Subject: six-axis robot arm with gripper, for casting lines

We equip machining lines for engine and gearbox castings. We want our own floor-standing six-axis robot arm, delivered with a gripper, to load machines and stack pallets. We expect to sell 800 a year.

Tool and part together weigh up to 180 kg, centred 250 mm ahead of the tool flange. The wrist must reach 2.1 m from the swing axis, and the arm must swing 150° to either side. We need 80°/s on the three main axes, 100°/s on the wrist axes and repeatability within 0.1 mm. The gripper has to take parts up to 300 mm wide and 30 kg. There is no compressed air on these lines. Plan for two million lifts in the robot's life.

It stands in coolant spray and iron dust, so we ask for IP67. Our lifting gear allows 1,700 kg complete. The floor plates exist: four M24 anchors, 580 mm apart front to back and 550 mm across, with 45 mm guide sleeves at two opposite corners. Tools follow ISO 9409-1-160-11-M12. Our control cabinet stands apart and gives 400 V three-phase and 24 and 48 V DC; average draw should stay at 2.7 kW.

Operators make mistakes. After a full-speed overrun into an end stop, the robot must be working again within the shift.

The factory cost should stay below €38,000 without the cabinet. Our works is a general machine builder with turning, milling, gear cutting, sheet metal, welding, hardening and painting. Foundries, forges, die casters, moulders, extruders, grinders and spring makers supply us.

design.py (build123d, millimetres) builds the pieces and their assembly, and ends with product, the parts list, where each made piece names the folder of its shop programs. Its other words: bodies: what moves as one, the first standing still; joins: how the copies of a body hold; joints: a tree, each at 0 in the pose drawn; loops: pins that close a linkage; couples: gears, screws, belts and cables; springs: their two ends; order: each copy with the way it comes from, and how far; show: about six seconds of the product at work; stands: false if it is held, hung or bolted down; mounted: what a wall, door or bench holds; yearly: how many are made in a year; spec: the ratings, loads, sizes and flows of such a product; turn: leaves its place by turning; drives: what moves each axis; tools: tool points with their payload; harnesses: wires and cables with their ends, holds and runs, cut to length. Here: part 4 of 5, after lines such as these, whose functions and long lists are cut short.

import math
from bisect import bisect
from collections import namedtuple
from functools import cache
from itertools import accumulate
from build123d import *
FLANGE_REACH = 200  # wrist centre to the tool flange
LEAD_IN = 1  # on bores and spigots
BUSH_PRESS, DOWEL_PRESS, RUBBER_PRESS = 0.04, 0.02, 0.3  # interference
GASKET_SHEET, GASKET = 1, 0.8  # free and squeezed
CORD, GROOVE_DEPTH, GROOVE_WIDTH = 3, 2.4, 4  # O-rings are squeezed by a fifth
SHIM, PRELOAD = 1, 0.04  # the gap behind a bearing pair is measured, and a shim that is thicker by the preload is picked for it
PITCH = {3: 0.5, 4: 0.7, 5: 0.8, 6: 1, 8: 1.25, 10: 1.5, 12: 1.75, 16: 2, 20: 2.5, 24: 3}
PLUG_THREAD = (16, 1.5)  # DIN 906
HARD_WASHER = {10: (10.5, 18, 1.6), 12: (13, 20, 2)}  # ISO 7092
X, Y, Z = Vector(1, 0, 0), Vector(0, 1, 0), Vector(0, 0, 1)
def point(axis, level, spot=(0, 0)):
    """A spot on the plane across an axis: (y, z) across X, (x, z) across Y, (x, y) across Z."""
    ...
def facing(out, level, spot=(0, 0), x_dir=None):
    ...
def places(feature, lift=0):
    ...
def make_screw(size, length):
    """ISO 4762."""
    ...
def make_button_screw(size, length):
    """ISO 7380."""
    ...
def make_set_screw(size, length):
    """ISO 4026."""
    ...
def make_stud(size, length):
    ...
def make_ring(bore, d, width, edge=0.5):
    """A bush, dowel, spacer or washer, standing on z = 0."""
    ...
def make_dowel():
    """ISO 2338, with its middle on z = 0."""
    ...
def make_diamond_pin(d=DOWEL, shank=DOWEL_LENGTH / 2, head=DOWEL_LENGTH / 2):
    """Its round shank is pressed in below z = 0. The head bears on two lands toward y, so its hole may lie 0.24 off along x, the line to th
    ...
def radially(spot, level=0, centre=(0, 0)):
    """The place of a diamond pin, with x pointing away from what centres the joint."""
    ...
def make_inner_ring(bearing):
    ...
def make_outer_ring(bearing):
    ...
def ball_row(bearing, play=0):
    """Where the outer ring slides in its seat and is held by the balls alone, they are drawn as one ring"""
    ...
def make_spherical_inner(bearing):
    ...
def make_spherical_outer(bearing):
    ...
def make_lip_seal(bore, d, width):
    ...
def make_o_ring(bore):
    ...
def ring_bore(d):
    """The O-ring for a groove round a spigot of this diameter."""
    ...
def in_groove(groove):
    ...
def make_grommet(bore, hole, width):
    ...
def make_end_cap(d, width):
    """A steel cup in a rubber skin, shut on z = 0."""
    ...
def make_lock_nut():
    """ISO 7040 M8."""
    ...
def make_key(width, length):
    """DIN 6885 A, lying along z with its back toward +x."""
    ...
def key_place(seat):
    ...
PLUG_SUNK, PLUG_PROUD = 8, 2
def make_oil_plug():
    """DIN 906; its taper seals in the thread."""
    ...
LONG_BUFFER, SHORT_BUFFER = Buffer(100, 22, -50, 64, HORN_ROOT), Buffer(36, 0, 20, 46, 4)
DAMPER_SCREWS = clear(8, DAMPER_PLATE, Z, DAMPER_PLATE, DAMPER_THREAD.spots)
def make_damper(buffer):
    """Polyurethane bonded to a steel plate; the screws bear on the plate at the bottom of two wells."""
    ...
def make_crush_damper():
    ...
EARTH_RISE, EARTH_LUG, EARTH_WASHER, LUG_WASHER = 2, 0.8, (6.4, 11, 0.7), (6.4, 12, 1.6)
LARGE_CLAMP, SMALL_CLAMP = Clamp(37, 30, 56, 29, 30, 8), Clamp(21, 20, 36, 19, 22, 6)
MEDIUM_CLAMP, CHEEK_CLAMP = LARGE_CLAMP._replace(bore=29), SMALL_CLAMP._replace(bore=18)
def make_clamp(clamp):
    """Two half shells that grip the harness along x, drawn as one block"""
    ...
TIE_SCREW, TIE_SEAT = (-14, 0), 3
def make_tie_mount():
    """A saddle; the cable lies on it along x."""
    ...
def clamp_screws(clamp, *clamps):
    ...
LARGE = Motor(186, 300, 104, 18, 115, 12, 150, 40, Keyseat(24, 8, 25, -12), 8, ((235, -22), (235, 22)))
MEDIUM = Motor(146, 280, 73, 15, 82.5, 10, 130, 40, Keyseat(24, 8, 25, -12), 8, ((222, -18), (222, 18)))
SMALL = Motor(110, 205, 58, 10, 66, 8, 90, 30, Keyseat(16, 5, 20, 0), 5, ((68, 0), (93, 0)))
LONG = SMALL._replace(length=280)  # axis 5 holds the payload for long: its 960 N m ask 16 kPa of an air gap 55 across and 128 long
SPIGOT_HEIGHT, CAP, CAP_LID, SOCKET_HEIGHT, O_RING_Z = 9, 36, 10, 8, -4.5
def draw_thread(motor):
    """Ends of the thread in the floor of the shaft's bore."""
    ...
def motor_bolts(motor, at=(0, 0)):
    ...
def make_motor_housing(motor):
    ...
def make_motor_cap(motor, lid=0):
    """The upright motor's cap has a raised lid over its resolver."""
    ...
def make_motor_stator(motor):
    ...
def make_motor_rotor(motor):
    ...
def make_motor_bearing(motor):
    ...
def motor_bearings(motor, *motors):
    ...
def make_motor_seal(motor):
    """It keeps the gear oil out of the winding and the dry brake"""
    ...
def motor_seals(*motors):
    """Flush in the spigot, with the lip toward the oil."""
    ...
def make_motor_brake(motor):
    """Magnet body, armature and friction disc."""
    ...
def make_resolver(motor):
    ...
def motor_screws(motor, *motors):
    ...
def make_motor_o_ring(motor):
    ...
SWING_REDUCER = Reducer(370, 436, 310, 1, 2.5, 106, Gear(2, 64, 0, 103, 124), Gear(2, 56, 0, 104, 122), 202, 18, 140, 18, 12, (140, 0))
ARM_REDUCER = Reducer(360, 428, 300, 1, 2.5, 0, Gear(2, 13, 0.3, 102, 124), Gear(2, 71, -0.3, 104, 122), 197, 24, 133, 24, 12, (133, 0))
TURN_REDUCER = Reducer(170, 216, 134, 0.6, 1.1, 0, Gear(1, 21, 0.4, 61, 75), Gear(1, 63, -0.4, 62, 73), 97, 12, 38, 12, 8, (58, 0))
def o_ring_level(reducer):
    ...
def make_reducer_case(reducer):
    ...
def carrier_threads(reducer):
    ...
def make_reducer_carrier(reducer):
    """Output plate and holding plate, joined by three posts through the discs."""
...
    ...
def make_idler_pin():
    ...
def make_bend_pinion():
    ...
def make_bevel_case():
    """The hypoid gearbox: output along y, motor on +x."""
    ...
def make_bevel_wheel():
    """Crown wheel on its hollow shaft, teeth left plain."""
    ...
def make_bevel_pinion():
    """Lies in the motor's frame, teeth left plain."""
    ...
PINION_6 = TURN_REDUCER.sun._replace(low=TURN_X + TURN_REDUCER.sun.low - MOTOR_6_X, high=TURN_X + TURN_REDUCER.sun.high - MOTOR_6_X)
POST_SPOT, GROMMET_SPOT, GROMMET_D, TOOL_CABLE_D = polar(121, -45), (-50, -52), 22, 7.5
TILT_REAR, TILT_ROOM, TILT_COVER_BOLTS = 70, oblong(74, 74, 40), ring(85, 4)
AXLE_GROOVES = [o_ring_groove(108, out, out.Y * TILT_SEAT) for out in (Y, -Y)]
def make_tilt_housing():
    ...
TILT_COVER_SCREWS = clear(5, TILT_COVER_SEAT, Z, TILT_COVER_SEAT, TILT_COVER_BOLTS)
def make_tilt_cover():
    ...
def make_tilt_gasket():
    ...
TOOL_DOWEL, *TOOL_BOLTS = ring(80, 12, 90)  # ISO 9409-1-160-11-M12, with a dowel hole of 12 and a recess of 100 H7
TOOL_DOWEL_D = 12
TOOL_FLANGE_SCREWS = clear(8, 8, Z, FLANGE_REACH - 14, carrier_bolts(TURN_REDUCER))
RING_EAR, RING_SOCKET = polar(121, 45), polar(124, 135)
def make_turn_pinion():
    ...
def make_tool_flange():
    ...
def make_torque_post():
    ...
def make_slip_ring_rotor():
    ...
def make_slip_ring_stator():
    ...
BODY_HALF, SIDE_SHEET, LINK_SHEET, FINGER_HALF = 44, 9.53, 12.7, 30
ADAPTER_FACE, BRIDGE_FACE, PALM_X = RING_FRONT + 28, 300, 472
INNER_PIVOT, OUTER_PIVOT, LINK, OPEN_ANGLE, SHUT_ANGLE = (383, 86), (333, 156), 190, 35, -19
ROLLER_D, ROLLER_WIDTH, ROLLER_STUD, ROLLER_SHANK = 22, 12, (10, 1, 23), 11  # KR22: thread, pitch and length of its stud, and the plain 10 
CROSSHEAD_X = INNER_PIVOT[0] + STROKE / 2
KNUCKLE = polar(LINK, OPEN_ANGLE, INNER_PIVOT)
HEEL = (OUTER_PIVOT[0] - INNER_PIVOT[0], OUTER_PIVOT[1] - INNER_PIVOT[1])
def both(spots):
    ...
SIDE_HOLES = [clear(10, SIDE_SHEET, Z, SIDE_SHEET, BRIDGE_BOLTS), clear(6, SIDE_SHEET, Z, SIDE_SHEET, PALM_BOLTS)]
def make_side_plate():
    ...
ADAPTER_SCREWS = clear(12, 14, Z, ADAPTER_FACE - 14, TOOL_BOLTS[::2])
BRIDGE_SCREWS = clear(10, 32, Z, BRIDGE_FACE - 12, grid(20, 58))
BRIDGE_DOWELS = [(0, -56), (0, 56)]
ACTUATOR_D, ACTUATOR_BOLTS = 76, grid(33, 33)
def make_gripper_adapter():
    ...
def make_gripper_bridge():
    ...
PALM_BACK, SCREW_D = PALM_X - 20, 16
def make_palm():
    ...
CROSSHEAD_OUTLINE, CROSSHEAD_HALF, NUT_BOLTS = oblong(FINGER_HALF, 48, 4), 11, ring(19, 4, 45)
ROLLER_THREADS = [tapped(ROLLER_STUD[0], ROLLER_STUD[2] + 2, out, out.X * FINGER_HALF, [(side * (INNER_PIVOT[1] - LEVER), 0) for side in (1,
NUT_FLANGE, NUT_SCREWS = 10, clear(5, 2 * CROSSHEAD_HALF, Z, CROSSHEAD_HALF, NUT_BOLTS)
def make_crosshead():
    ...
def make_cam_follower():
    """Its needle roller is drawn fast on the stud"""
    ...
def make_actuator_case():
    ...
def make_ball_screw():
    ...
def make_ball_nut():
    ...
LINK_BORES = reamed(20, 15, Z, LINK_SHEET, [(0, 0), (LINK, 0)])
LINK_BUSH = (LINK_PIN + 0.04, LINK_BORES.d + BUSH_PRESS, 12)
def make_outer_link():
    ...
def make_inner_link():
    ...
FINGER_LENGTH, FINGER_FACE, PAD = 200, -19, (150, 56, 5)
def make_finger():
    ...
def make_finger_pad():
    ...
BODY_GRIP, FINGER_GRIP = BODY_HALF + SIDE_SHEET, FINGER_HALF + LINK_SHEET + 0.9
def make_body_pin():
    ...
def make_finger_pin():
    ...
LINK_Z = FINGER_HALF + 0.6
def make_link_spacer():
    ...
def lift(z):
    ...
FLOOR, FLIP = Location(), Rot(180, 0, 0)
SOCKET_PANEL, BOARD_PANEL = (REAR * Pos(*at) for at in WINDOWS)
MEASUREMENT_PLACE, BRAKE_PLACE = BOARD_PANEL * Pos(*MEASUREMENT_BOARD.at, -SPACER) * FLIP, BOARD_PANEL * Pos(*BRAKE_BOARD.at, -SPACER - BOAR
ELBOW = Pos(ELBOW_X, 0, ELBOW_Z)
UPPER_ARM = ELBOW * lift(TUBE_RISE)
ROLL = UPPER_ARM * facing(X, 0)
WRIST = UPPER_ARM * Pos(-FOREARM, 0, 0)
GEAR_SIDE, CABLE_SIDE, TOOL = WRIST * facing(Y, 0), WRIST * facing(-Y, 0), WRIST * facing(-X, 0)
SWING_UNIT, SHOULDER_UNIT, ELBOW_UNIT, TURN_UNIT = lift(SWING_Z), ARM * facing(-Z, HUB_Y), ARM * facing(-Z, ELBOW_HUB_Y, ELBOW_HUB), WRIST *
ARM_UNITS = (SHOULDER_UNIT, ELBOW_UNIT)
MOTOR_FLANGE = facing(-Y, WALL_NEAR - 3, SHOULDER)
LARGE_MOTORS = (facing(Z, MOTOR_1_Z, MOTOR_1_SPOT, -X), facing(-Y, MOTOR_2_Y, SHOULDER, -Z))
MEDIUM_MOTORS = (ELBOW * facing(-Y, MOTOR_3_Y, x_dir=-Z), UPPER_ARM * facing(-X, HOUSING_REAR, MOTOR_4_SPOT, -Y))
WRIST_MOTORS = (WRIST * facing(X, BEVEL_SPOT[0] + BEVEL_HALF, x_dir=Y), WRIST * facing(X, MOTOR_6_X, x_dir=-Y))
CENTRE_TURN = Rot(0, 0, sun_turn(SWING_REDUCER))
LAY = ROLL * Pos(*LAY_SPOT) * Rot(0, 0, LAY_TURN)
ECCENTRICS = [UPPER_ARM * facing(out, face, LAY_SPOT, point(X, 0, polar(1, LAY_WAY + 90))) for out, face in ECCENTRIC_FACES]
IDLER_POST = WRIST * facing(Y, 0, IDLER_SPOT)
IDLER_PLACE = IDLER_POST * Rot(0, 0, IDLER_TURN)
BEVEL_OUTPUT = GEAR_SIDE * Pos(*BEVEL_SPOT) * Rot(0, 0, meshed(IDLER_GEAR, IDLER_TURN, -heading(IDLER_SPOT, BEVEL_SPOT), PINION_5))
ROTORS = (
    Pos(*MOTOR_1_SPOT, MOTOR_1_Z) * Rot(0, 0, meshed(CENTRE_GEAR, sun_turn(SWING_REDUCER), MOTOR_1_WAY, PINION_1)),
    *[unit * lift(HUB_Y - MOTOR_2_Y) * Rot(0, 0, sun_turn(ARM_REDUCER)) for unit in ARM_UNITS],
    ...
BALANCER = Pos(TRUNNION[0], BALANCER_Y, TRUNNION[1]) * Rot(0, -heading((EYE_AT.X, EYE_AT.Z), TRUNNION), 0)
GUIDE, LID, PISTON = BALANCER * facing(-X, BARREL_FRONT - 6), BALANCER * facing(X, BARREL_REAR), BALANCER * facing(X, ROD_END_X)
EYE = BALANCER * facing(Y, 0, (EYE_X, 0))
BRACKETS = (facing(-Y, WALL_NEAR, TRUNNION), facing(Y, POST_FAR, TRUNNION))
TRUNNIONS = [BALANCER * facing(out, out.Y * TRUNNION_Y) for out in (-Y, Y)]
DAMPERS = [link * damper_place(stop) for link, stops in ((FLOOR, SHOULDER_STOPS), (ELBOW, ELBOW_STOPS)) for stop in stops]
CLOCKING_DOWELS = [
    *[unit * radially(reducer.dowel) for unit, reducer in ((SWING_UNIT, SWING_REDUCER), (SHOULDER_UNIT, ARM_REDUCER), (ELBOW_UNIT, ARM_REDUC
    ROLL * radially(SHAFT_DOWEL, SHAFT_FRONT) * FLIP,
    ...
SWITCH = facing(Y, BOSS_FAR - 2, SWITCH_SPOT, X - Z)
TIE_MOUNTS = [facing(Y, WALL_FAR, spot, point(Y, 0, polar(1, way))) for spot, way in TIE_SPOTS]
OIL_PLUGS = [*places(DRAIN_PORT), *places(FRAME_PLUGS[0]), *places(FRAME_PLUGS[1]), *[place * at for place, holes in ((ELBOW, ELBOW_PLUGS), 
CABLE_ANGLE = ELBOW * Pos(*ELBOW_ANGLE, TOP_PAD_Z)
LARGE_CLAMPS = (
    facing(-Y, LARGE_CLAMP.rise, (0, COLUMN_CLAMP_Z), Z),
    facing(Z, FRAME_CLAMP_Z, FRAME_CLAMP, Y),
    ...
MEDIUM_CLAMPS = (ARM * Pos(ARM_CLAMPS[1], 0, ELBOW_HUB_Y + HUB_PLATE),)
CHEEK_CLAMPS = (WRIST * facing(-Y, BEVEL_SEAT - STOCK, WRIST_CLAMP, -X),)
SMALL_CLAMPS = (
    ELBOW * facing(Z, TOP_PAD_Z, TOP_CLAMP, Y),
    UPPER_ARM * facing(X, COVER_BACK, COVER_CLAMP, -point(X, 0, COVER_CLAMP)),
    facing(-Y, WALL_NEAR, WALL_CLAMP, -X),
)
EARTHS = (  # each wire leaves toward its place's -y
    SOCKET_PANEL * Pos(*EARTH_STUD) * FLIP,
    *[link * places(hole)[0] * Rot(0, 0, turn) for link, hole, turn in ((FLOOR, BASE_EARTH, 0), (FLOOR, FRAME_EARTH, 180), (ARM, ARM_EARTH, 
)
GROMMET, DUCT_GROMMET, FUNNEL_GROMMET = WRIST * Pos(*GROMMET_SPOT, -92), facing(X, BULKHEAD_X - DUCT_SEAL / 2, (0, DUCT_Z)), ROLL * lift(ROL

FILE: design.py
BEND_DAMPERS = [WRIST * turn * Pos(THROAT_X, 0, 0) * Rot(0, -THROAT_SLANT, 0) * Pos(BEND_DAMPER_AT, 0, 0) for turn in (FLOOR, FLIP)]
TILT_COVER = WRIST * facing(X, TILT_REAR + GASKET)
JAWS = [WRIST * facing(Y, 0, x_dir=-X) * turn for turn in (FLOOR, FLIP)]
CROSSHEAD = TOOL * lift(CROSSHEAD_X)
INNER_LINKS, OUTER_LINKS = ([jaw * Pos(*pivot, z) * Rot(0, 0, OPEN_ANGLE) for jaw, levels in zip(JAWS, (1, -1)) for z in (LINK_Z, -LINK_Z - LINK_SHEET)[::levels]] for pivot in (INNER_PIVOT, OUTER_PIVOT))
BODY_PINS = [JAWS[0] * Pos(*spot) * FLIP for spot in both([INNER_PIVOT, OUTER_PIVOT])]
FINGER_PINS = [JAWS[0] * Pos(*spot) * FLIP for spot in both([KNUCKLE, *shifted([HEEL], KNUCKLE)])]
PINION_TIPS = [at * facing(-Z, tip) for at, tip in zip(ROTORS, (PINION_1.low, ARM_PINION.low, ARM_PINION.low, PINION_4.low, BEVEL_TIP, PINION_6.low))]
EARTH_BAR = SOCKET_PANEL * Pos(*BAR_SPOT) * FLIP
WASHER = (8.4, 24, 2)

if __name__ == "__main__":
    dowel, bracket, oil_plug, spacer, boot = make_dowel(), make_trunnion_bracket(), make_oil_plug(), make_board_spacer(), make_button_boot()
    large_clamp, small_clamp, side_plate, inner_link, outer_link = make_clamp(LARGE_CLAMP), make_clamp(SMALL_CLAMP), make_side_plate(), make_inner_link(), make_outer_link()
    assembly = Compound(children=[
        FLOOR * make_base(),  # Base-1
        lift(FLOOR_Z - FLOOR_SHEET) * make_bottom_plate(),  # Bottom plate-1
        *[at * make_button_screw(6, 12) for at in places(FLOOR_SCREWS, FLOOR_SHEET)],  # Bottom plate screw
        *[REAR * Pos(*at, -FOAM) * make_panel_gasket() for at in WINDOWS],  # Panel gasket
        SOCKET_PANEL * make_connector_plate(),  # Connector plate-1
        BOARD_PANEL * make_rear_cover(),  # Rear cover-1
        *[SOCKET_PANEL * Pos(*at, SOCKET_SHEET) * make_screw(6, 20) for at in PANEL_SCREWS],  # Connector plate screw
        *[BOARD_PANEL * Pos(*at, PANEL_SHEET) * make_screw(6, 16) for at in PANEL_SCREWS],  # Rear cover screw
        SOCKET_PANEL * Pos(*POWER_SOCKET, SOCKET_SHEET) * make_power_socket(),  # Power socket-1
        *[SOCKET_PANEL * Pos(*at, SOCKET_SHEET) * make_round_socket() for at in ROUND_SOCKETS],  # Signal socket
        *[SOCKET_PANEL * at * make_screw(4, 10) for at in places(CONNECTOR_THREADS[0], 4)],  # Socket screw
        *[at * make_ring(*EARTH_WASHER, 0.1) for at in EARTHS],  # Earth washer
        *[at * lift(EARTH_WASHER[2] + EARTH_LUG) * make_ring(*LUG_WASHER, 0.1) for at in EARTHS],  # Lug washer
        *[at * lift(EARTH_WASHER[2] + EARTH_LUG + LUG_WASHER[2]) * make_screw(6, 12) for at in EARTHS],  # Earth stud
        EARTH_BAR * make_earth_bar(),  # Earth bar-1
        *[EARTH_BAR * Pos(*at, BAR_HEIGHT) * make_screw(6, 20) for at in BAR_BOLTS],  # Earth bar screw
        *[BOARD_PANEL * Pos(*at) * FLIP * spacer for at in BOARD_POSTS.spots],  # Board spacer
        MEASUREMENT_PLACE * make_measurement_board(),  # Measurement board-1
        BRAKE_PLACE * make_brake_release_board(),  # Brake release board-1
        *[BOARD_PANEL * Pos(*at, -SPACER - BOARD) * FLIP * make_screw(3, 6) for at in BOARD_POSTS.spots],  # Board screw
        *[BOARD_PANEL * Pos(*at) * boot for at in BUTTON_SPOTS],  # Button boot
        BOARD_PANEL * lift(PANEL_SHEET) * make_button_guard(),  # Button guard-1
        *[BOARD_PANEL * at * make_screw(4, 16) for at in places(GUARD_THREADS, GUARD_SHEET)],  # Guard screw
        FLOOR * make_cable_sleeve(),  # Cable sleeve-1
        FLOOR * make_sleeve_cap(),  # Sleeve cap-1
        lift(SLEEVE_RING_Z) * make_o_ring(ring_bore(SWING_REDUCER.bore)),  # Sleeve O-ring-1
        in_groove(DRAIN_SEAT) * make_o_ring(DRAIN_SEAT.d - 2 * CORD),  # Drain O-ring-1
        *[at * make_diamond_pin() for at in CLOCKING_DOWELS],  # Clocking dowel
        SWING_UNIT * lift(o_ring_level(SWING_REDUCER)) * make_o_ring(ring_bore(SWING_REDUCER.body)),  # Swing reducer O-ring-1
        SWING_UNIT * make_reducer_case(SWING_REDUCER),  # Swing reducer case-1
        SWING_UNIT * make_reducer_carrier(SWING_REDUCER),  # Swing reducer carrier-1
        *[at * make_reducer_crank(SWING_REDUCER) for at in cranks(SWING_REDUCER, SWING_UNIT)],  # Swing reducer crank
        *[at * make_reducer_disc(SWING_REDUCER) for at in discs(SWING_REDUCER, SWING_UNIT)],  # Swing reducer disc
        *[at * make_main_bearing(SWING_REDUCER) for at in main_bearings(SWING_REDUCER, SWING_UNIT)],  # Swing reducer bearing
        SWING_UNIT * lift(8.5) * make_reducer_seal(SWING_REDUCER),  # Swing reducer seal-1
        SWING_UNIT * CENTRE_TURN * make_swing_sun(),  # Swing reducer sun-1
        *[at * make_screw(12, 50) for at in places(SWING_CARRIER_SCREWS)],  # Swing carrier screw
        FLOOR * make_swing_housing(),  # Swing housing-1
        *[at * make_screw(12, 45) for at in case_screws(SWING_REDUCER, SWING_UNIT)],  # Swing case screw
        in_groove(SWING_GROOVE) * make_o_ring(SWING_GROOVE.island),  # Frame O-ring-1
        CENTRE_TURN * make_centre_wheel(),  # Centre wheel-1
        *[CENTRE_TURN * at * make_screw(8, 40) for at in places(CENTRE_WHEEL_SCREWS)],  # Centre wheel screw
        lift(CENTRE_BEARING_Z) * (make_inner_ring(CENTRE_BEARING) + ball_row(CENTRE_BEARING)),  # Centre bearing inner-1
        lift(CENTRE_BEARING_Z) * (make_outer_ring(CENTRE_BEARING) - ball_row(CENTRE_BEARING, 0.1)),  # Centre bearing outer-1
        lift(CENTRE_BEARING_Z + 30) * FLIP * make_lip_seal(*SLEEVE_SEAL),  # Sleeve seal-1
        FLOOR * make_frame(),  # Frame-1
        *[at * make_ring(*HARD_WASHER[12], 0.2) for at in places(FRAME_SCREWS)],  # Frame washer
        *[at * make_screw(12, 45) for at in places(FRAME_SCREWS, HARD_WASHER[12][2])],  # Frame screw
        *[radially(at, PLATE_LOW) * make_diamond_pin(*FRAME_DOWEL) for at in FRAME_DOWELS],  # Frame dowel
        DUCT_GROMMET * make_grommet(DUCT_BUNDLE, DUCT_HOLE, DUCT_SEAL),  # Duct seal-1
        Pos(*STOP_PIN_SPOT) * make_stop_pin(),  # Stop pin-1
        Pos(*STOP_PIN_SPOT, STOP_TIP) * make_ring(*STOP_SLEEVE, 1),  # Stop sleeve-1
        facing(-X, STOP_PIN_SPOT[0] - STOP_WAIST / 2 - 20, *STOP_SCREW.spots) * make_set_screw(10, 20),  # Stop pin screw-1
        MOTOR_FLANGE * in_groove(FLANGE_GROOVE) * make_o_ring(FLANGE_GROOVE.island),  # Motor flange O-ring-1
        MOTOR_FLANGE * make_motor_flange(),  # Motor flange-1
        *[MOTOR_FLANGE * at * make_screw(8, 25) for at in places(MOTOR_FLANGE_SCREWS)],  # Motor flange screw
        *[at * make_reducer_case(ARM_REDUCER) for at in ARM_UNITS],  # Arm reducer case
        *[at * make_reducer_carrier(ARM_REDUCER) for at in ARM_UNITS],  # Arm reducer carrier
        *[at * make_reducer_crank(ARM_REDUCER) for at in cranks(ARM_REDUCER, *ARM_UNITS)],  # Arm reducer crank
        *[at * make_reducer_disc(ARM_REDUCER) for at in discs(ARM_REDUCER, *ARM_UNITS)],  # Arm reducer disc
        *[at * make_main_bearing(ARM_REDUCER) for at in main_bearings(ARM_REDUCER, *ARM_UNITS)],  # Arm reducer bearing
        *[at * lift(8.5) * make_reducer_seal(ARM_REDUCER) for at in ARM_UNITS],  # Arm reducer seal
        *[at * lift(o_ring_level(ARM_REDUCER)) * make_o_ring(ring_bore(ARM_REDUCER.body)) for at in ARM_UNITS],  # Arm reducer O-ring
        *[at * make_screw(12, 45) for at in case_screws(ARM_REDUCER, *ARM_UNITS)],  # Arm reducer screw
        LARGE_MOTORS[0] * make_motor_housing(LARGE),  # Swing motor housing-1
        LARGE_MOTORS[0] * make_motor_cap(LARGE, CAP_LID),  # Swing motor cap-1
        LARGE_MOTORS[1] * make_motor_housing(LARGE),  # Shoulder motor housing-1
        LARGE_MOTORS[1] * make_motor_cap(LARGE),  # Shoulder motor cap-1
        *[at * make_motor_stator(LARGE) for at in LARGE_MOTORS],  # Large motor stator
        *[at * make_motor_rotor(LARGE) for at in ROTORS[:2]],  # Large motor rotor
        *[at * make_motor_bearing(LARGE) for at in motor_bearings(LARGE, *LARGE_MOTORS)],  # Large motor bearing
        *[at * make_motor_seal(LARGE) for at in motor_seals(*LARGE_MOTORS)],  # Large motor seal
        *[at * make_motor_brake(LARGE) for at in LARGE_MOTORS],  # Large motor brake
        *[at * make_resolver(LARGE) for at in LARGE_MOTORS],  # Large motor resolver
        *[at * lift(O_RING_Z) * make_motor_o_ring(LARGE) for at in LARGE_MOTORS],  # Large motor O-ring
        *[at * make_screw(12, 30) for at in motor_screws(LARGE, *LARGE_MOTORS)],  # Large motor screw
        *[at * make_motor_housing(MEDIUM) for at in MEDIUM_MOTORS],  # Medium motor housing
        *[at * make_motor_cap(MEDIUM) for at in MEDIUM_MOTORS],  # Medium motor cap
        *[at * make_motor_stator(MEDIUM) for at in MEDIUM_MOTORS],  # Medium motor stator
        *[at * make_motor_rotor(MEDIUM) for at in ROTORS[2:4]],  # Medium motor rotor
        *[at * make_motor_bearing(MEDIUM) for at in motor_bearings(MEDIUM, *MEDIUM_MOTORS)],  # Medium motor bearing
        *[at * make_motor_seal(MEDIUM) for at in motor_seals(*MEDIUM_MOTORS)],  # Medium motor seal
        *[at * make_motor_brake(MEDIUM) for at in MEDIUM_MOTORS],  # Medium motor brake
        *[at * make_resolver(MEDIUM) for at in MEDIUM_MOTORS],  # Medium motor resolver
        *[at * lift(O_RING_Z) * make_motor_o_ring(MEDIUM) for at in MEDIUM_MOTORS],  # Medium motor O-ring
        *[at * make_screw(10, 30) for at in motor_screws(MEDIUM, *MEDIUM_MOTORS)],  # Medium motor screw
        WRIST_MOTORS[0] * make_motor_housing(LONG),  # Long motor housing-1
        WRIST_MOTORS[0] * make_motor_cap(LONG),  # Long motor cap-1
        WRIST_MOTORS[0] * make_motor_stator(LONG),  # Long motor stator-1
        ROTORS[4] * make_motor_rotor(LONG),  # Long motor rotor-1
        *[at * make_motor_bearing(LONG) for at in motor_bearings(LONG, WRIST_MOTORS[0])],  # Long motor bearing
        *[at * make_motor_seal(LONG) for at in motor_seals(WRIST_MOTORS[0])],  # Long motor seal
        WRIST_MOTORS[0] * make_motor_brake(LONG),  # Long motor brake-1
        WRIST_MOTORS[0] * make_resolver(LONG),  # Long motor resolver-1
        WRIST_MOTORS[1] * make_motor_housing(SMALL),  # Small motor housing-1
        WRIST_MOTORS[1] * make_motor_cap(SMALL),  # Small motor cap-1
        WRIST_MOTORS[1] * make_motor_stator(SMALL),  # Small motor stator-1
        ROTORS[5] * make_motor_rotor(SMALL),  # Small motor rotor-1
        *[at * make_motor_bearing(SMALL) for at in motor_bearings(SMALL, WRIST_MOTORS[1])],  # Small motor bearing
        *[at * make_motor_seal(SMALL) for at in motor_seals(WRIST_MOTORS[1])],  # Small motor seal
        WRIST_MOTORS[1] * make_motor_brake(SMALL),  # Small motor brake-1
        WRIST_MOTORS[1] * make_resolver(SMALL),  # Small motor resolver-1
        *[at * lift(O_RING_Z) * make_motor_o_ring(SMALL) for at in WRIST_MOTORS],  # Small motor O-ring
        *[at * make_screw(8, 20) for at in motor_screws(SMALL, *WRIST_MOTORS)],  # Small motor screw
        ROTORS[0] * make_swing_pinion(),  # Swing pinion-1
        *[at * make_arm_pinion() for at in ROTORS[1:3]],  # Arm pinion
        ROTORS[3] * make_roll_pinion(),  # Roll pinion-1
        ROTORS[5] * make_turn_pinion(),  # Turn pinion-1
        *[at * key_place(LARGE.key) * make_key(8, 25) for at in ROTORS[:4]],  # Pinion key
        *[at * key_place(SMALL.key) * make_key(5, 20) for at in ROTORS[4:]],  # Small pinion key
        *[at * make_screw(8, 130) for at in PINION_TIPS[:4:3]],  # Pinion screw
        *[at * make_screw(8, 160) for at in PINION_TIPS[1:3]],  # Arm pinion screw
        *[at * make_screw(5, 65) for at in PINION_TIPS[4:]],  # Small pinion screw
        DAMPERS[0] * make_crush_damper(),  # Crush damper-1
        DAMPERS[1] * make_damper(LONG_BUFFER),  # Damper-1
        *[at * make_damper(SHORT_BUFFER) for at in DAMPERS[2:]],  # Elbow damper
        *[at * seat * make_screw(8, 20) for at in DAMPERS for seat in places(DAMPER_SCREWS)],  # Damper screw
        *[at * oil_plug for at in OIL_PLUGS],  # Oil plug
        SWITCH * make_position_switch(),  # Position switch-1
        *[SWITCH * Pos(*at, SWITCH_HEIGHT - 7) * make_screw(6, 20) for at in SWITCH_BOLTS],  # Switch screw
        *[place * make_tie_mount() for place in TIE_MOUNTS],  # Tie mount
        *[place * Pos(*TIE_SCREW, TIE_SEAT) * make_screw(4, 10) for place in TIE_MOUNTS],  # Tie mount screw
        ARM * make_lower_arm(),  # Lower arm-1
        *[ARM * at * make_screw(12, 50) for at in places(SHOULDER_HUB_SCREWS)],  # Shoulder hub screw
        *[ARM * at * make_screw(12, 50) for at in places(ELBOW_HUB_SCREWS)],  # Elbow hub screw
        BALANCER * make_balancer_barrel(),  # Balancer barrel-1
        GUIDE * make_rod_guide(),  # Rod guide-1
        GUIDE * lift(GUIDE_RING_Z) * make_o_ring(ring_bore(GUIDE_SEAT)),  # Guide O-ring-1
        *[GUIDE * lift(z) * make_ring(*GUIDE_BUSH) for z in (GUIDE_TAIL, GUIDE_NOSE - 58)],  # Guide bush
        GUIDE * lift(GUIDE_NOSE) * FLIP * make_lip_seal(ROD_D, 75, 8),  # Rod wiper-1
        *[GUIDE * at * make_screw(8, 30) for at in places(GUIDE_SCREWS)],  # Guide screw
        BALANCER * facing(X, SPRING_SEAT) * make_outer_spring(),  # Outer spring-1
        BALANCER * facing(X, SPRING_SEAT - INNER_SPRING.foot) * make_inner_spring(),  # Inner spring-1
        BALANCER * facing(X, SPRING_SEAT - CORE_SPRING.foot) * make_core_spring(),  # Core spring-1
        BALANCER * facing(X, EYE_X + EYE_NECK) * make_balancer_rod(),  # Balancer rod-1
        PISTON * make_piston(),  # Piston-1
        *[PISTON * at * make_screw(12, 40) for at in places(PISTON_SCREWS)],  # Piston screw
        BALANCER * facing(X, EYE_X + EYE_NECK + 36) * make_stud(20, 60),  # Eye stud-1
        EYE * make_rod_eye(),  # Rod eye-1
        EYE * make_spherical_inner(EYE_BEARING),  # Eye bearing inner-1
        EYE * make_spherical_outer(EYE_BEARING),  # Eye bearing outer-1
        EYE * lift(CIRCLIP_GROOVE.level) * make_circlip(),  # Eye circlip-1
        EYE * make_eye_pin(),  # Eye pin-1
        EYE * make_pin_sleeve(),  # Pin sleeve-1
        EYE * places(EYE_PIN_SCREW)[0] * make_screw(12, 120),  # Eye pin screw-1
        BALANCER * in_groove(LID_GROOVE) * make_o_ring(LID_GROOVE.island),  # Lid O-ring-1
        LID * make_balancer_lid(),  # Balancer lid-1
        *[LID * Pos(*at, LID_SHEET) * make_screw(12, 30) for at in LID_BOLTS],  # Lid screw
        LID * lift(LID_SHEET) * make_balancer_cap(),  # Balancer cap-1
        LID * lift(LID_SHEET) * in_groove(CAP_GROOVE) * make_o_ring(CAP_GROOVE.island),  # Cap O-ring-1
        LID * lift(LID_SHEET + CAP_TOP) * make_vent(),  # Balancer vent-1
        *[LID * lift(LID_SHEET) * at * make_screw(6, 16) for at in places(CAP_SCREWS)],  # Cap screw
        *[at * bracket for at in BRACKETS],  # Trunnion bracket

        *[at * make_spherical_inner(TRUNNION_BEARING) for at in TRUNNIONS],  # Trunnion bearing inner
        *[at * make_spherical_outer(TRUNNION_BEARING) for at in TRUNNIONS],  # Trunnion bearing outer
        *[at * Pos(*BRACKET_DOWEL, -19) * make_ring(0, 16, 40, 1.5) for at in BRACKETS],  # Bracket dowel
        *[at * seat * make_screw(16, 45) for at in BRACKETS for seat in places(BRACKET_SCREWS)],  # Bracket screw
        ELBOW * make_elbow_housing(),  # Elbow housing-1
        ROLL * lift(FRONT_BEARING_X) * make_inner_ring(FRONT_BEARING),  # Front tube bearing inner-1
        ROLL * lift(FRONT_BEARING_X) * make_outer_ring(FRONT_BEARING),  # Front tube bearing outer-1
        ROLL * lift(REAR_BEARING_X) * make_inner_ring(REAR_BEARING),  # Rear tube bearing inner-1
        ROLL * lift(REAR_BEARING_X) * make_outer_ring(REAR_BEARING),  # Rear tube bearing outer-1
        ROLL * lift(HOUSING_FRONT + 1) * make_lip_seal(180, FRONT_BEARING[1], 15),  # Tube seal-1
        ROLL * make_tube_shaft(),  # Tube shaft-1
        ROLL * make_upper_arm_tube(),  # Upper arm tube-1
        *[ROLL * at * make_screw(10, 45) for at in places(TUBE_SCREWS)],  # Tube screw
        ELBOW * in_groove(CASE_GROOVE) * make_o_ring(CASE_GROOVE.island),  # Gear case O-ring-1
        UPPER_ARM * make_gear_case(),  # Gear case-1
        *[UPPER_ARM * at * make_screw(12, 40) for at in places(GEAR_CASE_SCREWS)],  # Gear case screw
        ROLL * lift(REAR_BEARING_X + REAR_BEARING[2]) * make_ring(140.5, 162, SHIM + PRELOAD, 0.1),  # Tube shim-1
        ROLL * make_roll_wheel(),  # Roll wheel-1
        ROLL * make_roll_sleeve(),  # Roll sleeve-1
        *[ROLL * at * make_screw(10, 80) for at in places(ROLL_SLEEVE_SCREWS)],  # Roll wheel screw
        LAY * make_layshaft(),  # Layshaft-1
        LAY * make_lay_wheel(),  # Lay wheel-1
        LAY * key_place(LAY_KEY) * make_key(LAY_KEY.width, LAY_KEY.length),  # Lay key-1
        *[LAY * lift(x) * make_inner_ring(LAY_BEARING) for x in (LAY_FRONT_X, LAY_REAR_X)],  # Lay bearing inner
        *[LAY * lift(x) * make_outer_ring(LAY_BEARING) for x in (LAY_FRONT_X, LAY_REAR_X + END_FLOAT)],  # Lay bearing outer
        LAY * lift(HOUSING_REAR + LEAD_IN) * make_end_cap(ANVIL_HOLE, END_CAP),  # Lay end cap-1
        *[at * make_lay_eccentric() for at in ECCENTRICS],  # Lay eccentric
        *[at * hole * make_button_screw(4, 8) for at in ECCENTRICS for hole in places(INDEX_HOLES)[::12]],  # Eccentric screw
        ROLL * lift(CASE_RIM) * make_gear_case_gasket(),  # Gear case gasket-1
        ROLL * Pos(*COVER_DOWELS[0], CASE_RIM) * dowel,  # Cover dowel-1
        UPPER_ARM * make_gear_cover(),  # Gear cover-1
        ROLL * lift(ROLL_SEAL_X + ROLL_SEAL[2]) * FLIP * make_lip_seal(*ROLL_SEAL),  # Roll seal-1
        *[UPPER_ARM * at * make_screw(8, 70) for at in places(GEAR_COVER_SCREWS)],  # Gear cover screw
        WRIST * make_wrist_fork(),  # Wrist fork-1
        *[ROLL * at * make_ring(*HARD_WASHER[10], 0.2) for at in places(WRIST_SCREWS)],  # Wrist washer
        *[ROLL * at * make_screw(10, 35) for at in places(WRIST_SCREWS, HARD_WASHER[10][2])],  # Wrist screw
        WRIST * Pos(*BEVEL_SPOT) * make_bevel_case(),  # Bevel gearbox case-1
        BEVEL_OUTPUT * lift(BEVEL_RING_Y) * make_o_ring(ring_bore(BEVEL_NECK)),  # Bevel gearbox O-ring-1
        BEVEL_OUTPUT * make_bevel_wheel(),  # Bevel gearbox wheel-1
        ROTORS[4] * make_bevel_pinion(),  # Bevel gearbox pinion-1
        *[WRIST * facing(-Y, BEVEL_SEAT - BEVEL_FLANGE, at) * make_screw(8, 20) for at in shifted(BEVEL_BOLTS, BEVEL_SPOT)],  # Bevel gearbox screw
        BEVEL_OUTPUT * make_bend_pinion(),  # Bend pinion-1
        BEVEL_OUTPUT * key_place(BEND_KEY) * make_key(BEND_KEY.width, BEND_KEY.length),  # Bend key-1
        IDLER_PLACE * make_idler(),  # Idler-1
        IDLER_POST * make_idler_pin(),  # Idler pin-1
        *[IDLER_POST * at * make_screw(12, 55) for at in places(IDLER_SCREWS)],  # Idler screw
        IDLER_POST * lift(IDLER_SEAT) * make_ring(*IDLER_WASHER),  # Idler washer-1
        IDLER_POST * lift(IDLER_LOW + 0.2) * make_inner_ring(IDLER_BEARING),  # Idler bearing inner-1
        IDLER_PLACE * lift(IDLER_LOW + 0.2) * make_outer_ring(IDLER_BEARING),  # Idler bearing outer-1
        GEAR_SIDE * make_bend_wheel(),  # Bend wheel-1
        *[GEAR_SIDE * at * make_screw(10, 90) for at in places(BEND_WHEEL_SCREWS)],  # Bend wheel screw
        GEAR_SIDE * lift(GEAR_BEARING_Y) * make_inner_ring(GEAR_BEARING),  # Gear side bearing inner-1
        GEAR_SIDE * lift(GEAR_BEARING_Y) * make_outer_ring(GEAR_BEARING),  # Gear side bearing outer-1
        GEAR_SIDE * lift(FORK_GAP + 2) * make_lip_seal(120, 150, 12),  # Bend seal-1
        CABLE_SIDE * lift(CABLE_SEAL[2] - CABLE_SEAL_Y) * FLIP * make_lip_seal(*CABLE_SEAL),  # Cable side seal-1
        *[WRIST * in_groove(groove) * make_o_ring(groove.island) for groove in AXLE_GROOVES],  # Axle O-ring
        CABLE_SIDE * lift(CABLE_BEARING[2] - CABLE_BEARING_Y) * make_ring(120.5, 134, SHIM + PRELOAD, 0.1),  # Bend shim-1
        CABLE_SIDE * make_cable_axle(),  # Cable axle-1
        *[CABLE_SIDE * at * make_screw(8, 35) for at in places(CABLE_AXLE_SCREWS)],  # Cable axle screw
        CABLE_SIDE * lift(-CABLE_BEARING_Y) * make_inner_ring(CABLE_BEARING),  # Cable side bearing inner-1
        CABLE_SIDE * lift(-CABLE_BEARING_Y) * make_outer_ring(CABLE_BEARING),  # Cable side bearing outer-1
        GEAR_SIDE * lift(GEAR_RIM + GASKET_SHEET) * FLIP * make_bend_gasket(),  # Bend gasket-1
        WRIST * make_bend_cover(),  # Bend cover-1
        *[WRIST * at * make_screw(6, 25) for at in places(BEND_COVER_SCREWS)],  # Bend cover screw
        CABLE_SIDE * lift(-CABLE_RIM) * make_cable_gasket(),  # Cable gasket-1
        WRIST * make_cable_cover(),  # Cable cover-1
        *[WRIST * at * make_screw(6, 25) for at in places(CABLE_COVER_SCREWS)],  # Cable cover screw
        GEAR_SIDE * lift(HATCH_Y) * make_hatch_gasket(),  # Hatch gasket-1
        GEAR_SIDE * lift(HATCH_Y + GASKET) * make_wrist_hatch(),  # Wrist hatch-1
        *[WRIST * at * make_screw(5, 16) for at in places(HATCH_THREADS, GASKET + HATCH_SHEET)],  # Hatch screw
        WRIST * make_tilt_housing(),  # Tilt housing-1
        TILT_COVER * lift(-GASKET) * make_tilt_gasket(),  # Tilt gasket-1
        TILT_COVER * make_tilt_cover(),  # Tilt cover-1
        *[TILT_COVER * at * make_screw(5, 16) for at in places(TILT_COVER_SCREWS)],  # Tilt cover screw
        *[at * make_bend_damper() for at in BEND_DAMPERS],  # Bend damper
        FUNNEL_GROMMET * make_grommet(SMALL_CLAMP.bore, FUNNEL_HOLE, 10),  # Funnel grommet-1
        GROMMET * make_grommet(TOOL_CABLE_D + 0.1, GROMMET_D, 20),  # Grommet-1
        TURN_UNIT * lift(o_ring_level(TURN_REDUCER)) * make_o_ring(ring_bore(TURN_REDUCER.body)),  # Turn reducer O-ring-1
        TURN_UNIT * make_reducer_case(TURN_REDUCER),  # Turn reducer case-1
        TURN_UNIT * make_reducer_carrier(TURN_REDUCER),  # Turn reducer carrier-1
        *[at * make_reducer_crank(TURN_REDUCER) for at in cranks(TURN_REDUCER, TURN_UNIT)],  # Turn reducer crank
        *[at * make_reducer_disc(TURN_REDUCER) for at in discs(TURN_REDUCER, TURN_UNIT)],  # Turn reducer disc
        *[at * make_main_bearing(TURN_REDUCER) for at in main_bearings(TURN_REDUCER, TURN_UNIT)],  # Turn reducer bearing
        TURN_UNIT * lift(8.5 * TURN_REDUCER.size) * make_reducer_seal(TURN_REDUCER),  # Turn reducer seal-1
        *[at * make_screw(8, 30) for at in case_screws(TURN_REDUCER, TURN_UNIT)],  # Turn reducer screw
        TOOL * make_tool_flange(),  # Tool flange-1
        *[TOOL * at * make_screw(8, 20) for at in places(TOOL_FLANGE_SCREWS)],  # Tool flange screw
        TOOL * radially(TOOL_DOWEL, FLANGE_REACH) * make_diamond_pin(TOOL_DOWEL_D, 13, 37),  # Tool dowel-1
        TOOL * make_slip_ring_rotor(),  # Slip ring rotor-1
        TOOL * make_slip_ring_stator(),  # Slip ring stator-1
        TOOL * Pos(*RING_EAR) * make_torque_post(),  # Torque post-1
        TOOL * Pos(*RING_EAR, FLANGE_REACH + 18) * make_screw(8, 100),  # Torque post screw-1
        TOOL * make_gripper_adapter(),  # Gripper adapter-1
        *[TOOL * at * make_screw(12, 60) for at in places(ADAPTER_SCREWS)],  # Adapter screw
        TOOL * make_gripper_bridge(),  # Gripper bridge-1
        TOOL * Pos(*BRIDGE_DOWELS[0], ADAPTER_FACE) * dowel,  # Bridge dowel-1
        *[TOOL * at * make_screw(10, 55) for at in places(BRIDGE_SCREWS)],  # Bridge screw
        TOOL * make_actuator_case(),  # Actuator case-1
        TOOL * make_ball_screw(),  # Actuator spindle-1
        CROSSHEAD * make_ball_nut(),  # Actuator nut-1
        *[TOOL * Pos(*at, BRIDGE_FACE + 8) * make_screw(6, 20) for at in ACTUATOR_BOLTS],  # Actuator screw
        CROSSHEAD * make_crosshead(),  # Crosshead-1
        *[CROSSHEAD * at * make_screw(5, 30) for at in places(NUT_SCREWS)],  # Nut screw
        *[CROSSHEAD * at * make_cam_follower() for holes in ROLLER_THREADS for at in places(holes)],  # Cam follower
        TOOL * make_palm(),  # Palm-1
        TOOL * lift(PALM_BACK) * make_ring(10, 14 + BUSH_PRESS, 16),  # Palm bush-1
        *[jaw * lift(BODY_HALF) * side_plate for jaw in JAWS],  # Side plate
        *[jaw * lift(BODY_HALF) * at * make_screw(10, 25) for jaw in JAWS for at in places(SIDE_HOLES[0])],  # Side plate screw
        *[jaw * lift(BODY_HALF) * at * make_screw(6, 20) for jaw in JAWS for at in places(SIDE_HOLES[1])],  # Palm screw
        *[at * inner_link for at in INNER_LINKS],  # Inner link
        *[at * outer_link for at in OUTER_LINKS],  # Outer link
        *[at * Pos(*spot) * make_ring(*LINK_BUSH) for at in INNER_LINKS + OUTER_LINKS for spot in LINK_BORES.spots],  # Link bush
        *[jaw * Pos(*KNUCKLE) * make_finger() for jaw in JAWS],  # Finger
        *[jaw * Pos(*KNUCKLE) * facing(-Y, FINGER_FACE, (FINGER_LENGTH - 8 - PAD[0] / 2, 0)) * make_finger_pad() for jaw in JAWS],  # Finger pad
        *[at * make_link_spacer() for at in BODY_PINS],  # Link spacer
        *[at * make_body_pin() for at in BODY_PINS],  # Body pin
        *[at * make_finger_pin() for at in FINGER_PINS],  # Finger pin
        *[at * facing(-Z, -grip) * make_ring(*WASHER, 0.2) for pins, grip in ((BODY_PINS, BODY_GRIP), (FINGER_PINS, FINGER_GRIP)) for at in pins],  # Pin washer
        *[at * facing(-Z, -grip - WASHER[2]) * make_button_screw(8, 16) for pins, grip in ((BODY_PINS, BODY_GRIP), (FINGER_PINS, FINGER_GRIP)) for at in pins],  # Pin screw
        CABLE_ANGLE * make_cable_angle(),  # Cable angle-1
        *[CABLE_ANGLE * Pos(*spot, ANGLE_SHEET) * make_screw(8, 16) for spot in ANGLE_FOOT],  # Angle screw
        *[at * large_clamp for at in LARGE_CLAMPS],  # Large clamp
        *[at * make_screw(8, 70) for at in clamp_screws(LARGE_CLAMP, *LARGE_CLAMPS)],  # Large clamp screw
        *[CABLE_ANGLE * facing(Y, LARGE_CLAMP.rise + ANGLE_SHEET, spot) * make_lock_nut() for spot in ANGLE_HOLES.spots],  # Clamp nut
        *[at * make_clamp(MEDIUM_CLAMP) for at in MEDIUM_CLAMPS],  # Medium clamp
        *[at * make_screw(8, 70) for at in clamp_screws(MEDIUM_CLAMP, *MEDIUM_CLAMPS)],  # Medium clamp screw
        *[at * small_clamp for at in SMALL_CLAMPS],  # Small clamp
        *[at * make_screw(6, 45) for at in clamp_screws(SMALL_CLAMP, *SMALL_CLAMPS)],  # Small clamp screw
        *[at * make_clamp(CHEEK_CLAMP) for at in CHEEK_CLAMPS],  # Cheek clamp
        *[at * make_screw(6, 45) for at in clamp_screws(CHEEK_CLAMP, *CHEEK_CLAMPS)],  # Cheek clamp screw
    ])

# ---------------------------------------------------------------- pieces

ORANGE, WHITE, BLACK, BRIGHT, DARK = "#e8780c paint", "white paint", "#232323 paint", "steel", "blackened steel"
IRON, GEAR_STEEL, SHAFT_STEEL, SHEET_STEEL, CAST_ALUMINIUM, ALUMINIUM = "ductile iron", "case-hardening steel 16MnCr5", "alloy steel 42CrMo4", "steel DC01", "aluminium A356", "aluminium 6061-T6"


def made(material, finish, *names):
    return {name: {"folder": name.lower().replace(" ", "_"), "material": material, "finish": finish} for name in names}


def bought(name, grams, finish=BRIGHT, material="steel", **more):
    return {"bought": name, "grams": grams, "finish": finish, "material": material, **more}


def threads(size, spots, start, end, axis=Z, male=False, pitch=0):
    return [{"male": male, "d": size, "pitch": pitch or PITCH[size], "from": point(axis, start, at), "to": point(axis, end, at)} for at in spots]


def screws(finish, sizes):
    return {f"{name} screw": {"bought": f"ISO4762 M{size}", "finish": finish} for name, size in sizes.items()}


def o_rings(bores):
    return {f"{name} O-ring": {"bought": f"ORING {d}x{CORD}"} for name, d in bores.items()}


def bearing(name, kind, grams):
    return {f"{name} bearing inner": bought(kind, round(0.55 * grams)), f"{name} bearing outer": bought(kind, round(0.45 * grams))}


def reducer_pieces(name, reducer, kind, case, carrier, crank, disc, ring_grams):
    return {
        f"{name} reducer case": bought(kind, case, ORANGE),
        f"{name} reducer carrier": bought(kind, carrier, ORANGE, threads=threads(reducer.screw, carrier_threads(reducer), 0, 26 * reducer.size)),
        f"{name} reducer crank": bought(kind, crank),
        f"{name} reducer disc": bought(kind, disc),
        f"{name} reducer bearing": bought(kind, ring_grams),
        f"{name} reducer seal": bought(kind, round(ring_grams / 8), "black rubber", "rubber FKM"),
    }


def motor_pieces(size, motor, kind, shells, housing, stator, rotor, brake):
    return {
        **{f"{name} motor {part}": bought(kind, grams, finish, "aluminium") for name, finish in shells.items() for part, grams in (("housing", housing), ("cap", round(housing / 10)))},
        f"{size} motor stator": bought(kind, stator, "copper"),
        f"{size} motor rotor": bought(kind, rotor, threads=threads(motor.draw, [(0, 0)], *draw_thread(motor))),
        f"{size} motor bearing": bought(kind, 200),
        f"{size} motor seal": bought(kind, 12, "black rubber", "rubber FKM"),
        f"{size} motor brake": bought(kind, brake, DARK),
        f"{size} motor resolver": bought(kind, 230, "brass"),
    }


BEVEL_GEARBOX, ACTUATOR, SLIP_RING = "hypoid bevel gearbox 20:1, 180 N m", "ball screw actuator 16x5, 48 V 200 W servo with gearbox, brake and driver, 6 kN", "slip ring for ISO 9409-1-160-11-M12 flange, 5 ways, 48 V 10 A"
SWING_GEARBOX = "hollow cycloidal reducer 36:1, 3136 N m, 7840 N m peak, with main bearings for 20 kN m"
PIECES = {
    **made(IRON, ORANGE, "Base", "Swing housing", "Frame", "Motor flange", "Lower arm", "Balancer barrel", "Trunnion bracket", "Elbow housing", "Gear case", "Upper arm tube", "Wrist fork", "Tilt housing"),
    **made(IRON, DARK, "Piston"),
    **made(CAST_ALUMINIUM, ORANGE, "Gear cover", "Bend cover", "Cable cover", "Tilt cover"),
    **made(SHEET_STEEL, ORANGE, "Bottom plate", "Rear cover"),
    **made("mild steel S235", ORANGE, "Balancer lid", "Connector plate", "Wrist hatch"),
    **made("mild steel S235", BLACK, "Cable angle"),
    **made("rubber NBR", "black rubber", "Gear case gasket", "Bend gasket", "Cable gasket", "Hatch gasket", "Tilt gasket", "Bend damper", "Finger pad"),
    **made("foam", "black rubber", "Panel gasket"),  # EPDM with closed cells
    **made(GEAR_STEEL, BRIGHT, "Centre wheel", "Swing pinion", "Arm pinion", "Roll pinion", "Turn pinion", "Roll wheel", "Layshaft", "Lay wheel", "Bend pinion", "Idler", "Bend wheel"),
    **made(SHAFT_STEEL, BRIGHT, "Idler pin", "Lay eccentric", "Cable axle", "Cable sleeve", "Roll sleeve", "Body pin", "Finger pin"),
    **made(SHAFT_STEEL, ORANGE, "Stop pin", "Eye pin", "Pin sleeve", "Rod eye", "Tool flange"),
    **made("structural steel S355", BRIGHT, "Tube shaft"),
    **made("structural steel S355", ORANGE, "Rod guide"),
    **made("structural steel S355", BLACK, "Outer link", "Crosshead"),
    **made(SHAFT_STEEL, BLACK, "Inner link"),  # quenched and tempered, as the cam follower rolls in its slot with 680 MPa
    **made("hardened shaft steel", "chrome", "Balancer rod"),
    **made("spring steel", BLACK, "Outer spring", "Inner spring", "Core spring"),
    **made(ALUMINIUM, ORANGE, "Balancer cap", "Torque post", "Button guard"),
    **made(ALUMINIUM, "black anodised", "Gripper adapter", "Gripper bridge", "Palm", "Side plate", "Finger"),
    **made("acetal (POM)", "black plastic", "Sleeve cap", "Link spacer"),
    **made("FR4", "green", "Measurement board", "Brake release board"),
    **made(ALUMINIUM, ORANGE, "Crush damper"),
    **reducer_pieces("Swing", SWING_REDUCER, SWING_GEARBOX, 22000, 30000, 2400, 6500, 1400),
    "Swing reducer sun": bought(SWING_GEARBOX, 2600, threads=threads(8, SUN_BOLTS, SUN_TOP, SWING_REDUCER.sun.high + 1)),
    **reducer_pieces("Arm", ARM_REDUCER, "cycloidal reducer 219.5:1, 4900 N m, with main bearings", 17000, 22000, 1800, 5000, 1300),
    **reducer_pieces("Turn", TURN_REDUCER, "cycloidal reducer 121:1, 600 N m, with main bearings", 3600, 3900, 380, 900, 250),
    **motor_pieces("Large", LARGE, "AC servo motor 400 V 6 kW 17 A, 30 N m, 3300 rpm, 10 kW at 40% duty, 24 V brake, resolver, oil seal", {"Swing": WHITE, "Shoulder": ORANGE}, 6000, 10500, 5000, 2500),
    **motor_pieces("Medium", MEDIUM, "AC servo motor 400 V 4.5 kW 12.5 A, 22 N m, 3300 rpm, 7.6 kW at 40% duty, 24 V brake, resolver, oil seal", {"Medium": ORANGE}, 3800, 7200, 3600, 1800),
    **motor_pieces("Long", LONG, "AC servo motor 400 V 2.4 kW 5 A, 10 N m, 2800 rpm, long stack, 24 V brake, resolver, oil seal", {"Long": ORANGE}, 2500, 5200, 2900, 1000),
    **motor_pieces("Small", SMALL, "AC servo motor 400 V 2 kW 5 A, 6 N m, 3900 rpm, 24 V brake, resolver, oil seal", {"Small": ORANGE}, 1800, 2900, 1600, 1000),
    "Bevel gearbox case": bought(BEVEL_GEARBOX, 4500, "aluminium", "aluminium", threads=threads(8, motor_bolts(SMALL), BEVEL_HALF, BEVEL_HALF - 16, X)),
    "Bevel gearbox wheel": bought(BEVEL_GEARBOX, 3000),
    "Bevel gearbox pinion": bought(BEVEL_GEARBOX, 70),
    "Actuator case": bought(ACTUATOR, 1800, BLACK, "aluminium"),
    "Actuator spindle": bought(ACTUATOR, 230),
    "Actuator nut": bought(ACTUATOR, 190, threads=threads(5, NUT_BOLTS, -CROSSHEAD_HALF, -CROSSHEAD_HALF - NUT_FLANGE)),
    "Slip ring rotor": bought(SLIP_RING, 1500, ORANGE, "aluminium"),
    "Slip ring stator": bought(SLIP_RING, 850, ORANGE, "aluminium"),
    **bearing("Centre", "ball bearing 61824, 120x150x16", 650),
    **bearing("Eye", "maintenance-free spherical plain bearing GE40-UK-2RS, 40x62x28", 310),
    **bearing("Trunnion", "maintenance-free spherical plain bearing GE50-UK-2RS, 50x75x35", 560),
    **bearing("Front tube", "tapered roller bearing 32028, 140x210x45", 5200),
    **bearing("Rear tube", "tapered roller bearing 32928, 140x190x32", 2550),
    **bearing("Lay", "cylindrical roller bearing NJ205, 25x52x15", 140),
    **bearing("Idler", "needle bearing NKI 65/35, 65x90x35", 680),
    **bearing("Gear side", "tapered roller bearing 32924, 120x165x29", 1800),
    **bearing("Cable side", "angular contact ball bearing 71824-2RS, 120x150x16", 600),
    "Sleeve seal": bought("radial shaft seal 100x120x12 FKM with dust lip", 70, "black rubber", "rubber FKM"),
    "Tube seal": bought("radial shaft seal 180x210x15 FKM", 230, "black rubber", "rubber FKM"),
    "Roll seal": bought("radial shaft seal 85x110x12 FKM", 70, "black rubber", "rubber FKM"),
    "Lay end cap": bought("sealing end cap 35x7 NBR", 9, "black rubber", "rubber NBR"),
    "Bend seal": bought("radial shaft seal 120x150x12 FKM", 120, "black rubber", "rubber FKM"),
    "Cable side seal": bought("radial shaft seal 120x140x7 FKM, stainless spring", 50, "black rubber", "rubber FKM"),
    "Balancer vent": bought("membrane vent M12x1.5, IP68", 3, "black plastic", "PA6", threads=threads(VENT_THREAD.d, [(0, 0)], 0, -VENT_SUNK, male=True, pitch=VENT_THREAD.pitch)),
    "Rod wiper": bought("rod wiper seal 60x75x8 NBR", 20, "black rubber", "rubber NBR"),
    **o_rings({f"{size} motor": ring_bore(motor.spigot) for size, motor in (("Large", LARGE), ("Medium", MEDIUM), ("Small", SMALL))}),
    **o_rings({f"{name} reducer": ring_bore(reducer.body) for name, reducer in (("Swing", SWING_REDUCER), ("Arm", ARM_REDUCER), ("Turn", TURN_REDUCER))}),
    **o_rings({"Drain": DRAIN_SEAT.d - 2 * CORD, "Sleeve": ring_bore(SWING_REDUCER.bore), "Bevel gearbox": ring_bore(BEVEL_NECK), "Frame": SWING_GROOVE.island, "Motor flange": FLANGE_GROOVE.island, "Gear case": CASE_GROOVE.island}),
    **o_rings({"Lid": LID_GROOVE.island, "Cap": CAP_GROOVE.island, "Guide": ring_bore(GUIDE_SEAT), "Axle": AXLE_GROOVES[0].island}),
    "Frame washer": bought("hardened washer ISO 7092 M12, 45 HRC", 3, ORANGE),
    "Wrist washer": bought("hardened washer ISO 7092 M10, 45 HRC", 2, ORANGE),
    "Tube shim": bought("shim ring 140.5x162x1.04, from a set of 0.5 to 1.7 in steps of 0.02", 42),
    "Bend shim": bought("shim ring 120.5x134x1.04, from a set of 0.5 to 1.7 in steps of 0.02", 22),
    "Idler washer": bought("hardened thrust washer WS 81213, 65x100x8", 285),
    "Guide bush": bought("self-lubricating bronze bush with graphite plugs, 60x70x50", 440, "bronze", "bronze"),
    "Link bush": bought("bronze bush 16x20x12", 12, "bronze", "bronze"),
    "Palm bush": bought("bronze bush 10x14x16", 10, "bronze", "bronze"),
    "Pinion key": bought("parallel key DIN 6885 A 8x7x25", 10),
    "Small pinion key": bought("parallel key DIN 6885 A 5x5x20", 4),
    "Lay key": bought("parallel key DIN 6885 A 8x7x18", 7),
    "Bend key": bought("parallel key DIN 6885 A 8x7x40", 17),
    "Damper": bought("polyurethane buffer 68x52x100, 95 Shore A, bonded to a steel plate", 500, ORANGE, "polyurethane"),
    "Elbow damper": bought("polyurethane buffer 68x52x36, 95 Shore A, bonded to a steel plate", 270, ORANGE, "polyurethane"),
    "Stop sleeve": bought("polyurethane tube 39x50x50", 42, ORANGE, "polyurethane rubber"),
    "Oil plug": bought("taper screw plug DIN 906 M16x1.5", 12, ORANGE, threads=threads(PLUG_THREAD[0], [(0, 0)], PLUG_PROUD, -PLUG_SUNK, male=True, pitch=PLUG_THREAD[1])),
    "Cam follower": bought("sealed cam follower KR22-PP, M10x1", 45, threads=threads(ROLLER_STUD[0], [(0, 0)], -ROLLER_SHANK, -ROLLER_STUD[2], male=True, pitch=ROLLER_STUD[1])),
    "Position switch": bought("inductive safety position switch 24 V, 15 mm range, two channels, 2 x M12", 150, "black plastic", "PBT-GF30"),
    "Power socket": bought("modular heavy-duty bulkhead socket, size 24B, 500 V, 6 pins of 40 A, 18 of 16 A and a leading PE contact", 320, "grey paint", "aluminium"),
    "Signal socket": bought("M23 flange socket, 12 pins", 60, "nickel", "brass"),
    "Board spacer": bought("hexagon spacer M3x10, male and female", 2, "brass", "brass", threads=threads(3, [(0, 0)], 0, -3, male=True) + threads(3, [(0, 0)], SPACER, SPACER - 7)),
    "Button boot": bought("snap-in switch boot for a 12 mm hole", 1, "black rubber", "silicone"),
    "Medium clamp": bought("split harness clamp 29 with rubber liner", 105, "black plastic", "PA6-GF30"),
    "Large clamp": bought("split harness clamp 37 with rubber liner", 90, "black plastic", "PA6-GF30"),
    "Small clamp": bought("split harness clamp 21 with rubber liner", 35, "black plastic", "PA6-GF30"),
    "Cheek clamp": bought("split harness clamp 18 with rubber liner", 35, "black plastic", "PA6-GF30"),
    "Tie mount": bought("screw-on cable tie mount", 3, "black plastic", "PA66"),
    "Grommet": bought("split cable compression seal for a 22 mm hole, IP68", 8, "black rubber", "rubber NBR"),
    "Duct seal": bought("split multi-cable compression seal for a 92 mm hole, IP68", 220, "black rubber", "rubber NBR"),
    "Funnel grommet": bought("short split multi-cable compression seal for a 92 mm hole, IP68", 75, "black rubber", "rubber NBR"),
    "Clamp nut": {"bought": "ISO7040 M8"},
    "Eye circlip": bought("circlip DIN 472 62x2", 11, DARK, "spring steel", flexible=True),
    "Earth washer": bought("toothed lock washer DIN 6798 A M6", 0.4, "zinc steel"),
    "Lug washer": {"bought": "ISO7089 M6", "finish": "zinc steel"},
    "Earth bar": bought("earth terminal bar, 13 ways for 0.75 to 10 mm2", 180, "nickel", "brass"),
    "Pin washer": bought("wide washer ISO 7093 M8", 6, "zinc steel"),
    "Eye stud": {"bought": "ROD M20x60"},
    "Bracket dowel": {"bought": "ISO2338 16x40"},
    "Cover dowel": {"bought": "ISO2338 8x20"},
    "Bridge dowel": {"bought": "ISO2338 8x20"},
    "Clocking dowel": bought("diamond dowel pin, hardened and ground, shank 8 m6 x 10, head 7.94 h6 x 10", 6),
    "Frame dowel": bought("diamond dowel pin, hardened and ground, shank 12 m6 x 22, head 11.94 h6 x 22", 29),
    "Tool dowel": bought("diamond dowel pin, hardened and ground, shank 12 m6 x 13, head 11.94 h6 x 37", 28),
    "Stop pin screw": {"bought": "ISO4026 M10x20"},
    "Eccentric screw": {"bought": "ISO7380 M4x8"},
    "Earth stud": {"bought": "ISO4762 M6x12", "finish": "zinc steel"},
    "Bottom plate screw": {"bought": "ISO7380 M6x12"},
    "Pin screw": {"bought": "ISO7380 M8x16"},
    **screws(ORANGE, {"Frame": "12x45", "Motor flange": "8x25", "Large motor": "12x30", "Medium motor": "10x30", "Lid": "12x30", "Cap": "6x16", "Bracket": "16x45", "Gear cover": "8x70", "Wrist": "10x35", "Bend cover": "6x25", "Cable cover": "6x25", "Turn reducer": "8x30", "Tilt cover": "5x16", "Hatch": "5x16"}),

    **screws(DARK, {"Swing carrier": "12x50", "Swing case": "12x45", "Centre wheel": "8x40", "Arm reducer": "12x45", "Small motor": "8x20", "Damper": "8x20", "Switch": "6x20", "Shoulder hub": "12x50", "Elbow hub": "12x50", "Guide": "8x30", "Piston": "12x40", "Eye pin": "12x120"}),
    **screws(DARK, {"Tube": "10x45", "Gear case": "12x40", "Roll wheel": "10x80", "Bevel gearbox": "8x20", "Bend wheel": "10x90", "Cable axle": "8x35", "Tool flange": "8x20", "Torque post": "8x100", "Adapter": "12x60", "Bridge": "10x55", "Actuator": "6x20", "Nut": "5x30"}),
    **screws(DARK, {"Pinion": "8x130", "Arm pinion": "8x160", "Small pinion": "5x65", "Idler": "12x55", "Palm": "6x20", "Tie mount": "4x10", "Angle": "8x16", "Large clamp": "8x70", "Medium clamp": "8x70", "Small clamp": "6x45", "Cheek clamp": "6x45"}),
    **screws("zinc steel", {"Connector plate": "6x20", "Earth bar": "6x20", "Rear cover": "6x16", "Socket": "4x10", "Guard": "4x16", "Board": "3x6", "Side plate": "10x25"}),
}

# ---------------------------------------------------------------- bodies, joins and the order of assembly

BODIES, JOINS = {"base": []}, []


def each(name, count, lot=1):
    """The copies of a piece, or the second or later lot of so many."""
    return [f"{name}-{count * (lot - 1) + k + 1}" for k in range(count)]


def put(body, copies, way=None, travel=100, pressed=None):
    """A step of the order; its copies belong to that body, and are pressed into another copy if one is named."""
    copies = [copies] if isinstance(copies, str) else copies
    JOINS.extend([copy, pressed, "press"] for copy in copies if pressed)
    return put_unit({body: copies}, way, travel)


def put_unit(parts, way=None, travel=100):
    for body, copies in parts.items():
        BODIES.setdefault(body, []).extend(copies)
    return {"put": [copy for copies in parts.values() for copy in copies], **({"from": way, "travel": travel} if way else {})}


def group(name, steps, way, travel):
    return [{"group": name, "steps": steps}, {"put": [f"@{name}"], "from": way, "travel": travel}]


def put_bearing(name, inner, outer, way, travel=100, copy=1):
    """inner and outer: the body of each ring, and the copy that it is pressed on or into, if any."""
    rings = f"{name} bearing inner-{copy}", f"{name} bearing outer-{copy}"
    JOINS.extend([copy, seat, "press"] for copy, (_, seat) in zip(rings, (inner, outer)) if seat)
    return put_unit({inner[0]: [rings[0]], outer[0]: [rings[1]]}, way, travel)


# Each axis: its name, motor size and copy, the name of the motor's shell, and the body that carries the motor.
AXES = [("swing", "Large", 1, "Swing", "frame"), ("shoulder", "Large", 2, "Shoulder", "frame"), ("elbow", "Medium", 1, "Medium", "upper arm"), ("roll", "Medium", 2, "Medium", "upper arm"), ("bend", "Long", 1, "Long", "wrist"), ("turn", "Small", 1, "Small", "tilt")]
PINIONS = ["Swing pinion-1", "Arm pinion-1", "Arm pinion-2", "Roll pinion-1", "Bevel gearbox pinion-1", "Turn pinion-1"]
PINION_KEYS = each("Pinion key", 4) + each("Small pinion key", 2)
PINION_SCREWS = ["Pinion screw-1", *each("Arm pinion screw", 2), "Pinion screw-2", *each("Small pinion screw", 2)]
# Each reducer: name and copy, sizes, place, the bodies of carrier and case, and how its case turns on its carrier as the joint turns.
REDUCERS = {"swing": ("Swing", 1, SWING_REDUCER, SWING_UNIT, "base", "frame", 1), "shoulder": ("Arm", 1, ARM_REDUCER, SHOULDER_UNIT, "lower arm", "frame", -1), "elbow": ("Arm", 2, ARM_REDUCER, ELBOW_UNIT, "lower arm", "upper arm", 1), "turn": ("Turn", 1, TURN_REDUCER, TURN_UNIT, "flange", "tilt", 1)}


def motor_part(number, part):
    _, size, copy, shell, _ = AXES[number - 1]
    return f"{shell} motor {part}-1" if shell != size and part in ("housing", "cap") else f"{size} motor {part}-{copy}"
